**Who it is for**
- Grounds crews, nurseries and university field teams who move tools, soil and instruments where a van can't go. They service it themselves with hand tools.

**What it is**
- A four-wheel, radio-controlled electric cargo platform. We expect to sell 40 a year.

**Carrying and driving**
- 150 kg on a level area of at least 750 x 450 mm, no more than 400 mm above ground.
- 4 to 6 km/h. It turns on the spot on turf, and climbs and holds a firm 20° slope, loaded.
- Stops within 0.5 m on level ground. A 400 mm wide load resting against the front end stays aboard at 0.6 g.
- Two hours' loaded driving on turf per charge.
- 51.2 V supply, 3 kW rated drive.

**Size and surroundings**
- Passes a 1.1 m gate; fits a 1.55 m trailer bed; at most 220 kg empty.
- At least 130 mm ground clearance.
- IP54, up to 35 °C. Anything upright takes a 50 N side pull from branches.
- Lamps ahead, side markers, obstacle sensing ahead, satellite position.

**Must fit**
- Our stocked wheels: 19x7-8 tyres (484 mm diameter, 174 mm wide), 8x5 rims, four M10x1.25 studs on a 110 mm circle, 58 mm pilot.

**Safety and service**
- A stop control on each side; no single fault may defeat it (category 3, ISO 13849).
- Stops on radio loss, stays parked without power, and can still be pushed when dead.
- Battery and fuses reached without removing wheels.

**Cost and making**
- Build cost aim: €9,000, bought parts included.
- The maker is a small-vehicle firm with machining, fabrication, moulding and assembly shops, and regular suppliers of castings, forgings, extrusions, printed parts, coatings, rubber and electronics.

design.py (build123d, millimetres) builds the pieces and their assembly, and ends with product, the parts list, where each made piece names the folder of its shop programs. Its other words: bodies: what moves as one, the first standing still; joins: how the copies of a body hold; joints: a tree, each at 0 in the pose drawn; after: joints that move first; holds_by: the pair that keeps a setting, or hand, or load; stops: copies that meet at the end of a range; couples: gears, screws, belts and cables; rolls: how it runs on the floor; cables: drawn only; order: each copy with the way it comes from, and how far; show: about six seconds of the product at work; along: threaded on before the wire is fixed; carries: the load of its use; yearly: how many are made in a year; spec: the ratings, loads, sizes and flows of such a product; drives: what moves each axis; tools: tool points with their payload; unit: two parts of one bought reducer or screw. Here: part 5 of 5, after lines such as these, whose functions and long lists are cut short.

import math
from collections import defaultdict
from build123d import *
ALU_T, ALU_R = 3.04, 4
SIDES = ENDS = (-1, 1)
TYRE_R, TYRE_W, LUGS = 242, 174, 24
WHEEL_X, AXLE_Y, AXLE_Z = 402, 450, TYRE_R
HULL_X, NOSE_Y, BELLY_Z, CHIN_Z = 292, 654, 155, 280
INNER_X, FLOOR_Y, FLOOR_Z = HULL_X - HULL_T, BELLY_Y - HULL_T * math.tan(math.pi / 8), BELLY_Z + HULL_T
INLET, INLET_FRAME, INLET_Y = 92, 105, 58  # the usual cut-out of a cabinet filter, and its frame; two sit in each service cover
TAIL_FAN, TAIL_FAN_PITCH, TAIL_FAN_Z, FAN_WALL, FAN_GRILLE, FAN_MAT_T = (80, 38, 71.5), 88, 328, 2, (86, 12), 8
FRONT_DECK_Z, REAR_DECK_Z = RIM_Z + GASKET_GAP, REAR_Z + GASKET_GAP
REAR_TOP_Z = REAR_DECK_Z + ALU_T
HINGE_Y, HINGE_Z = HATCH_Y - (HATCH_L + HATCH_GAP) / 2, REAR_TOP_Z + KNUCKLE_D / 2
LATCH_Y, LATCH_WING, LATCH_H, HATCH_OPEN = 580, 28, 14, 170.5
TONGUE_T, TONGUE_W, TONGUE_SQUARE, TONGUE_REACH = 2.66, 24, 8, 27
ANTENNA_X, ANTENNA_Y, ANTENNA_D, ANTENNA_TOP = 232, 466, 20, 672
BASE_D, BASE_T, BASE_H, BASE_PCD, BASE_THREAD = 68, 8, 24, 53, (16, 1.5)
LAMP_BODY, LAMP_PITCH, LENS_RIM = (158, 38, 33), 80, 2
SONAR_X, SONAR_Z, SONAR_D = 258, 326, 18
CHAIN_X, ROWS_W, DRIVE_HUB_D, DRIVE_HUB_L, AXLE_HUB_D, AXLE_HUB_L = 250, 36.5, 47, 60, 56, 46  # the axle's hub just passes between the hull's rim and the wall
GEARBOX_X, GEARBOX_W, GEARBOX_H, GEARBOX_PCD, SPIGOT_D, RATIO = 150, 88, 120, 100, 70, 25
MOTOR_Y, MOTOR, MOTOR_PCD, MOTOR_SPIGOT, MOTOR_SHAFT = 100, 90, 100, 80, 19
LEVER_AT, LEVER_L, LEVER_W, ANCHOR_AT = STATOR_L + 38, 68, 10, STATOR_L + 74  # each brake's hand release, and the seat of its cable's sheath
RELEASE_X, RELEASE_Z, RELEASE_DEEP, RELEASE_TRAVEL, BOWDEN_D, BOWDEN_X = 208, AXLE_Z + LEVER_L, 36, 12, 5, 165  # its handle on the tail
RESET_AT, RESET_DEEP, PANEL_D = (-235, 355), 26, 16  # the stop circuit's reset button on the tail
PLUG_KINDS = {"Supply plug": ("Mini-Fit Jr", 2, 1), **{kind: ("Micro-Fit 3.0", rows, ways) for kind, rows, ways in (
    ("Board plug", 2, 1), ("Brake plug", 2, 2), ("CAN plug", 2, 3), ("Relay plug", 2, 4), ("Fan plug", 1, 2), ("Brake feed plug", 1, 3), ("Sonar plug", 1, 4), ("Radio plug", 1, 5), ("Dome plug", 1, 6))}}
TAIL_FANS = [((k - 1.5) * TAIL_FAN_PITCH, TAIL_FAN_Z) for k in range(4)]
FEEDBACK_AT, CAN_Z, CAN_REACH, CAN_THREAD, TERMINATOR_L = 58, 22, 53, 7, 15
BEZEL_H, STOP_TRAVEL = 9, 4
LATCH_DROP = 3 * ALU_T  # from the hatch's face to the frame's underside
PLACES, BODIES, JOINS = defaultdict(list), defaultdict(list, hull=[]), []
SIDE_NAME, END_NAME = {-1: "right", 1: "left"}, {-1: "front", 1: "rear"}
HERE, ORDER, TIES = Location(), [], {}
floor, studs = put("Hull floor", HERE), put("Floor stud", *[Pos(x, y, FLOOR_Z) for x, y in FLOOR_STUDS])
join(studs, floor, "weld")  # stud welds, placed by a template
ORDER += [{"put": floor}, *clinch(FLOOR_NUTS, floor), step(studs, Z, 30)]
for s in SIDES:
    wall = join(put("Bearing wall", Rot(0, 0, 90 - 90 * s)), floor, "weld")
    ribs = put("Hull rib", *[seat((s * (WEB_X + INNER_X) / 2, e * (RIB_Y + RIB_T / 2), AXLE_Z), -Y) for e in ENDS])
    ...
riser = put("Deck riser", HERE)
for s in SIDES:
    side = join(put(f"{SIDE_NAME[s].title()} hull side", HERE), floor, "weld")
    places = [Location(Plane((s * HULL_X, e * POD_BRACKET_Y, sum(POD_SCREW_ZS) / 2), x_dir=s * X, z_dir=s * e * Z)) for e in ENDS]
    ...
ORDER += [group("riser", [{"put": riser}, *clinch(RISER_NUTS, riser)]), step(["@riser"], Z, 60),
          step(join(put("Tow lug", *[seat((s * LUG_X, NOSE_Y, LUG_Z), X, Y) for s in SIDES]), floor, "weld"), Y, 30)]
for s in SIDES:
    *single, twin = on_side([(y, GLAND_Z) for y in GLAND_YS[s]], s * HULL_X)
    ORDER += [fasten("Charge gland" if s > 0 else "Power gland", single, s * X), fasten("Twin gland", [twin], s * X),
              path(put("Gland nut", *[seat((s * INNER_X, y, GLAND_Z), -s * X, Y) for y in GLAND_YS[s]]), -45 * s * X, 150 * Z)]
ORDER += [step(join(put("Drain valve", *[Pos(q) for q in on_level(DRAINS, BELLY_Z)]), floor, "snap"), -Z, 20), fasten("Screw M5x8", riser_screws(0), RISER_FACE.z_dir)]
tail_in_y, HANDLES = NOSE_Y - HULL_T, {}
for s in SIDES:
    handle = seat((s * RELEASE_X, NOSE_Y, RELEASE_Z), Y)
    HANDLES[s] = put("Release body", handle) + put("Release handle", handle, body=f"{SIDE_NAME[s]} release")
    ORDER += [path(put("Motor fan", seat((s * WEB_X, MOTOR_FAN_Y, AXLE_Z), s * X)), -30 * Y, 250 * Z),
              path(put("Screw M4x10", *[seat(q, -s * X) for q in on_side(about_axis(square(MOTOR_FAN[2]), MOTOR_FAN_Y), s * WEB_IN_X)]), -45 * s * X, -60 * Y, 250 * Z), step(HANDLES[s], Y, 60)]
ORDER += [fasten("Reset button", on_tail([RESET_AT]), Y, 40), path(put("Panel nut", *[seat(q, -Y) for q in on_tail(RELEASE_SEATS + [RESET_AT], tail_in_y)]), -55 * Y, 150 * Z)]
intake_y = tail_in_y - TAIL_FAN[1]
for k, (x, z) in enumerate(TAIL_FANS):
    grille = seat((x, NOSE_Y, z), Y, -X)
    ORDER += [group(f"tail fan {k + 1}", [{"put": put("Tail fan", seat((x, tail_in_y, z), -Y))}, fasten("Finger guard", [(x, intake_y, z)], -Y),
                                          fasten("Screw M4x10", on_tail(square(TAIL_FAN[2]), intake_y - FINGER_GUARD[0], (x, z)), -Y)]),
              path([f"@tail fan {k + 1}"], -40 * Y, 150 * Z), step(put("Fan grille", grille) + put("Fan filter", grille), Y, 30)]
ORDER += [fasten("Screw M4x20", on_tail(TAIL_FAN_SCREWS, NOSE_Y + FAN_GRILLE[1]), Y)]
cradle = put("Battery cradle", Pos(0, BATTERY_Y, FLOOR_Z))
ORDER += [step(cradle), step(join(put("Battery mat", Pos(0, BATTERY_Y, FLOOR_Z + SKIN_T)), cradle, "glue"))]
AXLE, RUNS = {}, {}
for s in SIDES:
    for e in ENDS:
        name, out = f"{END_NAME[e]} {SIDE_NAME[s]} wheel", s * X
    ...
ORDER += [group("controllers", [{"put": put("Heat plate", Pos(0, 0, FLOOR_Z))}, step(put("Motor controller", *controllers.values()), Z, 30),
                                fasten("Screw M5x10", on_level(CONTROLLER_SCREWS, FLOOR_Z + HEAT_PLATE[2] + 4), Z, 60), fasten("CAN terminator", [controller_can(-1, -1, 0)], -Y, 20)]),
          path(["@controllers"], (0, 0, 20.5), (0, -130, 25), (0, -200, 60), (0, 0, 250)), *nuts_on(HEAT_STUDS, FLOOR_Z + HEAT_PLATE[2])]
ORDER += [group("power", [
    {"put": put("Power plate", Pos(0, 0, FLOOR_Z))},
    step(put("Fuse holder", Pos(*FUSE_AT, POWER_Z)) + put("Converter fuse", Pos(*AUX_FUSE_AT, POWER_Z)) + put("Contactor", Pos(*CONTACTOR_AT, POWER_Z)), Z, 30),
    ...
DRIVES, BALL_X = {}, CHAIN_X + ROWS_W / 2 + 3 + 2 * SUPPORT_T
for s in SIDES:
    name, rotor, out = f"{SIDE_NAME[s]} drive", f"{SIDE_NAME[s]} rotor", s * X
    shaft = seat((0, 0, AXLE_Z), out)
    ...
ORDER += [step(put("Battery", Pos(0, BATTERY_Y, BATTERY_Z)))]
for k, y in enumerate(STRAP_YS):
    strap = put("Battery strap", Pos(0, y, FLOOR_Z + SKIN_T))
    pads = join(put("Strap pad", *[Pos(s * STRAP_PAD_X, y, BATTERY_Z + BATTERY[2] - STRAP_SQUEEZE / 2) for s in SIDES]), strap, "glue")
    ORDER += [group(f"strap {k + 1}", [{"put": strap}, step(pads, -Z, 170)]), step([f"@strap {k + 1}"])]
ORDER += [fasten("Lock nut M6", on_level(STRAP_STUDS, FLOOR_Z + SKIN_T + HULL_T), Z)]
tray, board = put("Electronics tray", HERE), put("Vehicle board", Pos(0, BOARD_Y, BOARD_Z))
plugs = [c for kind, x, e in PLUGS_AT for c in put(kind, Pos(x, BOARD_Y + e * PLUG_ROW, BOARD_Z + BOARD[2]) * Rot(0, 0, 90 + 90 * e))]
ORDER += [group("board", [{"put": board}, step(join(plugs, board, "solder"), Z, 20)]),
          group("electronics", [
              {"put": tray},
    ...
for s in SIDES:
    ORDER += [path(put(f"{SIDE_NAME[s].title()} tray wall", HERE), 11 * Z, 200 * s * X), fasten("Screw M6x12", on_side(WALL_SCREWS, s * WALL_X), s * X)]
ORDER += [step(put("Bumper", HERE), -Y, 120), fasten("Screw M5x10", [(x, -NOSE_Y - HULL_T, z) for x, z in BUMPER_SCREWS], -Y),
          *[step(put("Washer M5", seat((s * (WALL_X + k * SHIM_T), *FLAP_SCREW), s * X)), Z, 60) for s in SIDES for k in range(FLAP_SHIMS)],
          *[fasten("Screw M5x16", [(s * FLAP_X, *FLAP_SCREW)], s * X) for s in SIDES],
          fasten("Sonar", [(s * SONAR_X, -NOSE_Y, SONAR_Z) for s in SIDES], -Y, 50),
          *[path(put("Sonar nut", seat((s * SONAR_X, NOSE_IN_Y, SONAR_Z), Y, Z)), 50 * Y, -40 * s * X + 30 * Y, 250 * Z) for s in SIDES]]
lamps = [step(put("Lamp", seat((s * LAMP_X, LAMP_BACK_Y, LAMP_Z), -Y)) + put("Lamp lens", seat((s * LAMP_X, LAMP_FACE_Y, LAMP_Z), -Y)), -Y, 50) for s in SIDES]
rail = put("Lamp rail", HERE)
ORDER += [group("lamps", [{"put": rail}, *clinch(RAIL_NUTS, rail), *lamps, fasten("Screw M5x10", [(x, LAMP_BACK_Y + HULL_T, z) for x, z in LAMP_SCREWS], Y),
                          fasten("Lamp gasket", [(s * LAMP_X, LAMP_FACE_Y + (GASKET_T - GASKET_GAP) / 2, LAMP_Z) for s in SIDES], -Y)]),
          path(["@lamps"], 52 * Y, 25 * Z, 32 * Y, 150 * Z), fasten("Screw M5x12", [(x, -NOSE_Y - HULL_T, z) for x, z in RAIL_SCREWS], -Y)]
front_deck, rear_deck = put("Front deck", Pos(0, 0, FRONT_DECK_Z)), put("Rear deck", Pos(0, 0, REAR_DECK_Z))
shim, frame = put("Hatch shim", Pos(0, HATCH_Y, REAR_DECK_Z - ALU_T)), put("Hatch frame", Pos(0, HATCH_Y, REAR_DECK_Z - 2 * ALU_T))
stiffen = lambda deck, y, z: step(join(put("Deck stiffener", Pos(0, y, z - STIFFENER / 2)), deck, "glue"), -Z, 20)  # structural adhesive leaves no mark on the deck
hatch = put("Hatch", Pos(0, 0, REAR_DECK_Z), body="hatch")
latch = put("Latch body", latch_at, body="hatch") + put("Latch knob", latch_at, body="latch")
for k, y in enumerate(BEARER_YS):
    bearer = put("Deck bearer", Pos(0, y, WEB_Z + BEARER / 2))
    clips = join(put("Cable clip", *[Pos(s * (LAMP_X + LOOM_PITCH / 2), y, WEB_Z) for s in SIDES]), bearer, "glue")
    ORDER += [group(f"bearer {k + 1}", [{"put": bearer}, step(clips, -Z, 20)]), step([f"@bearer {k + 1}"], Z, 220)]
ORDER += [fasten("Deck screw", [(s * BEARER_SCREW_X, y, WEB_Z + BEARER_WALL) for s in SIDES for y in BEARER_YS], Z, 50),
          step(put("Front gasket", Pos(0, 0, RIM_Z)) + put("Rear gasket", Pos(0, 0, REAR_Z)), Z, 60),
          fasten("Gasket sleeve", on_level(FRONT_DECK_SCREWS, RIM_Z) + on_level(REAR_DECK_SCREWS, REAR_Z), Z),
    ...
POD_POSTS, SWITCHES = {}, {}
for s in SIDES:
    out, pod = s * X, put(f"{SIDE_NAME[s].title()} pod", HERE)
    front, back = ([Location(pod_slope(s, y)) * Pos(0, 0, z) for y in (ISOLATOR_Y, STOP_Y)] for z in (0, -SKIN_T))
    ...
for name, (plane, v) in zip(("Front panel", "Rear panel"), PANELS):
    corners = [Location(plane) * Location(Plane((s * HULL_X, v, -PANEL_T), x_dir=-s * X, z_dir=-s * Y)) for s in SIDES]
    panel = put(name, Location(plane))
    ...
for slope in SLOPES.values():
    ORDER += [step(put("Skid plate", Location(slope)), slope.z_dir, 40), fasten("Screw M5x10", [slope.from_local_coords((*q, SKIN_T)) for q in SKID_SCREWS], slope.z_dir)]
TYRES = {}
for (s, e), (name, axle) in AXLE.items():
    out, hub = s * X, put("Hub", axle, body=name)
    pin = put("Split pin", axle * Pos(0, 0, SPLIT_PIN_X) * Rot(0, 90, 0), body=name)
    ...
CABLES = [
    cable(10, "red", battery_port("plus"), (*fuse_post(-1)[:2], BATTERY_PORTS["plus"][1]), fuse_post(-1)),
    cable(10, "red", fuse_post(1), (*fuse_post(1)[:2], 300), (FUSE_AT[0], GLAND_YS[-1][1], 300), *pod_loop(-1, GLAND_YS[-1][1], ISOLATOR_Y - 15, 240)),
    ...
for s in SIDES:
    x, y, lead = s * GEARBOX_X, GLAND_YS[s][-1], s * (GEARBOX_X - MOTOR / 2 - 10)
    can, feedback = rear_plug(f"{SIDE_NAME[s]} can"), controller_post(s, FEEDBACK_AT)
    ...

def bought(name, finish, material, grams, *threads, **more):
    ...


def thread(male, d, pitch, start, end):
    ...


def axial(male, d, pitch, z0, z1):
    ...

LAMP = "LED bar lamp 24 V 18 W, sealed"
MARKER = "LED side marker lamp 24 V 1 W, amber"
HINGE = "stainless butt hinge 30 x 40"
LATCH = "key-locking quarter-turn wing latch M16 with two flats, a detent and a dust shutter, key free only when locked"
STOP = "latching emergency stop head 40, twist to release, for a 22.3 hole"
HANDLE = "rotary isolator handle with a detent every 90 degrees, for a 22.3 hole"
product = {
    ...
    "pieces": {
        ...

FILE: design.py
        "Motor controller": bought("brushless motor controller 48 V, 40 A rated, 100 A peak, with settable motor and battery current limits, CAN, and safe torque off on sockets of its own", "aluminium", "aluminium", 900,
                                   *[thread(False, 12, 1, (0, e * CAN_REACH, CAN_Z), (0, e * (CAN_REACH - CAN_THREAD), CAN_Z)) for e in ENDS]),
        "CAN terminator": bought("CAN terminating plug M12, 120 ohm", "#6b3fa0 plastic", "PA6", 12, axial(True, 12, 1, 0, 1 - CAN_THREAD)),
        "Converter": bought("DC-DC converter 48 V to 24 V 10 A, fused input", "aluminium", "aluminium", 280),
        "Safety relay": bought("dual-channel safety relay 24 V 2 W with cross-fault detection, monitored reset and feedback loop, three safety outputs of 6 A and a signal contact", "yellow plastic", "PA6", 160),
        "Reset button": bought("sealed push button M16, normally open, 24 V", "#2a5fae plastic", "PA6", 12, axial(True, PANEL_D, 1, 0, -14)),
        "Radio": bought("radio modem 12 V 4 W with two antenna ports", "dark grey paint", "aluminium", 150),
        **{kind: bought(f"latching connector Molex {series}, {rows} x {ways} ways, header with crimp plug", "black plastic", "PA6", 1 + 0.3 * rows * ways) for kind, (series, rows, ways) in PLUG_KINDS.items()},
        "Lamp": bought(LAMP, "black paint", "aluminium", 240, *[thread(False, 5, 0.8, (k * LAMP_PITCH / 2, 2, 0), (k * LAMP_PITCH / 2, 2, 10)) for k in SIDES]),
        "Lamp lens": bought(LAMP, "#e2f6ff plastic", "PC", 20),
        "Sonar": bought("ultrasonic sensor M18, 12 V 0.3 W, with PNP echo output and active-low trigger", "black plastic", "PBT", 25, axial(True, SONAR_D, 1, 0, -24)),
        "Sonar nut": bought("sensor nut M18x1", "black plastic", "PA6", 2, axial(False, SONAR_D, 1, 0, 4)),
        "Antenna": bought("fibreglass rod antenna with an M16 bulkhead stub", "#1b2527 plastic", "ABS", 140, axial(True, *BASE_THREAD, 0, -34)),
        "Satellite dome": bought("GNSS receiver dome 5 V 0.3 W, M12 stud", "dark grey plastic", "ASA", 35, axial(True, 12, 1.75, 0, -14)),
        "Stop bezel": bought(STOP, "#e0282e plastic", "PA6", 15, axial(True, 22, 1.5, 0, -12)), "Stop button": bought(STOP, "#e0282e plastic", "PA6", 20),
        "Stop contacts": bought("stop switch contact block, sealed, with key lug, two positively opening normally closed contacts, 24 V 6 A", "dark grey plastic", "PA6", 35, axial(False, 22, 1.5, 0, -12)),
        "Isolator bezel": bought(HANDLE, "#e0282e plastic", "PA6", 20, axial(True, 22, 1.5, 0, -12)), "Isolator knob": bought(HANDLE, "#e0282e plastic", "PA6", 20),
        "Isolator": bought("battery isolator switch 60 V 200 A, sealed, with two locating pins and terminal boots", "black plastic", "PA6", 190, axial(False, 22, 1.5, 0, -12)),
        "Charge cap": bought("sealed front with cap for the charging socket", "black plastic", "PA6", 20, axial(True, 22, 1.5, 0, -12)),
        "Charge socket": bought("charging socket 60 V 25 A, keyed", "black plastic", "PA6", 50, axial(False, 22, 1.5, 0, -12)),
        "Marker base": bought(MARKER, "black plastic", "ABS", 20), "Marker lens": bought(MARKER, "#ff7a14 plastic", "PC", 12),
        "Reflector": bought("self-adhesive red reflector 90 x 26", "#e0282e plastic", "acrylic", 12),
        "Deck hinge leaf": bought(HINGE, "stainless steel", "stainless steel", 9), "Hatch hinge leaf": bought(HINGE, "stainless steel", "stainless steel", 7),
        "Latch body": bought(LATCH, "chrome", "zinc", 12, axial(True, PANEL_D, 1, 0, 0.1 - LATCH_DROP)),
        "Latch knob": bought(LATCH, "chrome", "zinc", 18, axial(False, 4, 0.7, 0.2 - LATCH_DROP - TONGUE_T, 10 - LATCH_DROP - TONGUE_T)),
        "Latch tongue": bought("latch cam 27 long with lead-in ramps, for an 8 square", "zinc steel", "steel", 10),
        "Latch nut": bought("panel nut M16x1", "zinc steel", "steel", 4, axial(False, PANEL_D, 1, 0, 3.5)),
    },
    "bodies": BODIES,
    "joins": JOINS,
    "joints": [
        *[{"name": f"{SIDE_NAME[s]} drive", "type": "hinge", "on": "hull", "moves": f"{SIDE_NAME[s]} drive", "at": [s * CHAIN_X, 0, AXLE_Z], "axis": [1, 0, 0]} for s in SIDES],
        *[{"name": f"{SIDE_NAME[s]} rotor", "type": "hinge", "on": "hull", "moves": f"{SIDE_NAME[s]} rotor", "at": [s * GEARBOX_X, MOTOR_Y, AXLE_Z], "axis": [0, 1, 0]} for s in SIDES],
        *[{"name": name, "type": "hinge", "on": "hull", "moves": name, "at": [s * WHEEL_X, e * AXLE_Y, AXLE_Z], "axis": [1, 0, 0]} for (s, e), (name, _) in AXLE.items()],
        {"name": "hatch", "type": "hinge", "on": "hull", "moves": "hatch", "at": [0, HINGE_Y, HINGE_Z], "axis": [1, 0, 0], "range": [0, HATCH_OPEN], "after": {"latch": 90}, "holds_by": "hand"},
        {"name": "latch", "type": "hinge", "on": "hatch", "moves": "latch", "at": [0, LATCH_Y, REAR_TOP_Z], "axis": [0, 0, 1], "range": [0, 90], "holds_by": latch},
        *[{"name": name, "on": "hull", "moves": name, "at": list(at.origin), "axis": list(at.z_dir), "holds_by": pair,
           **({"type": "slide", "range": [-STOP_TRAVEL, 0]} if "stop" in name else {"type": "hinge"})} for name, (at, pair) in SWITCHES.items()],
        # Pulled and twisted, the tail's handles hold the brakes off without power, and the rover can be pushed or towed
        *[{"name": f"{SIDE_NAME[s]} release", "type": "slide", "on": "hull", "moves": f"{SIDE_NAME[s]} release", "at": [s * RELEASE_X, NOSE_Y, RELEASE_Z], "axis": [0, 1, 0],
           "range": [0, RELEASE_TRAVEL], "holds_by": HANDLES[s]} for s in SIDES],
        *[{"name": f"{SIDE_NAME[s]} brake lever", "type": "hinge", "on": "hull", "moves": f"{SIDE_NAME[s]} brake lever", "at": [s * GEARBOX_X, MOTOR_Y + LEVER_AT, AXLE_Z], "axis": [-1, 0, 0],
           "range": [0, math.degrees(RELEASE_TRAVEL / LEVER_L)]} for s in SIDES],
    ],
    "stops": [{"joint": "hatch", "at": HATCH_OPEN, "between": [latch[1], rear_deck[0]]},
              *[{"joint": name, "at": at, "between": pair} for name, (_, pair) in SWITCHES.items() if "stop" in name for at in (-STOP_TRAVEL, 0)],
              *[{"joint": f"{SIDE_NAME[s]} release", "at": at, "between": HANDLES[s]} for s in SIDES for at in (0, RELEASE_TRAVEL)]],
    "couples": [
        *[{"follows": f"{SIDE_NAME[s]} rotor", "drive": f"{SIDE_NAME[s]} drive", "ratio": s * RATIO, "between": DRIVES[s]["gears"], "unit": True} for s in SIDES],
        *[{"follows": name, "drive": f"{SIDE_NAME[s]} drive", "between": RUNS[s, e] + DRIVES[s]["sprocket"], "belt": DRIVES[s]["chains"][e][0]} for (s, e), (name, _) in AXLE.items()],
        *[{"follows": f"{SIDE_NAME[s]} brake lever", "drive": f"{SIDE_NAME[s]} release", "ratio": math.degrees(1 / LEVER_L), "cable": True} for s in SIDES],
    ],
    # 4.8 N m rated and 9.6 N m at the 80 A limit, through 25:1 at 92%. With the chains' 29:13 that is 245 and 491 N m at a side's wheels, and 4.9 km/h.
    # With 150 kg aboard, a turn on the spot asks 221 N m on turf and 240 on asphalt, a slope of 20 degrees 145; each brake holds 251
    "drives": [{"joint": f"{SIDE_NAME[s]} drive", "by": DRIVES[s]["motor"], "rated": 110, "peak": 220, "speed": 720, "brake": True} for s in SIDES],
    "rolls": {"along": [0, -1, 0], "wheels": [[name, tyre[0]] for name, tyre in TYRES.items()], "driven_by": "front right wheel"},
    "tools": [{"on": "Front deck-1", "at": [0, -180, FRONT_DECK_Z + ALU_T], "payload_kg": 150}],
    "carries": [{"on": ["Front deck-1"], "newtons": 1470}],
    "cables": CABLES,
    "order": ORDER,
    "show": [{"light": True, "seconds": 0.4}, {"move": {"left drive": 720, "right drive": 720}, "seconds": 2}, {"move": {"latch": 90}, "seconds": 0.4},
             {"move": {"hatch": 110}, "seconds": 0.7}, {"move": {"hatch": 0}, "seconds": 0.7}, {"move": {"latch": 0}, "seconds": 0.4},
             {"move": {"left drive": 0, "right drive": 0}, "seconds": 2}],
    "spec": {"grams": 192000, "size": [2 * WHEEL_X + TYRE_W, 2 * (AXLE_Y + TYRE_R), ANTENNA_TOP], "volts": 51.2, "watts": 3000, "ip": 54,
             "flows": [{"of": "air", "in": [INNER_X - 5, -INLET_Y - 15, AXLE_Z], "out": [TAIL_FANS[3][0] - 20, intake_y - 22, TAIL_FAN_Z], "bore": 30}]},
}
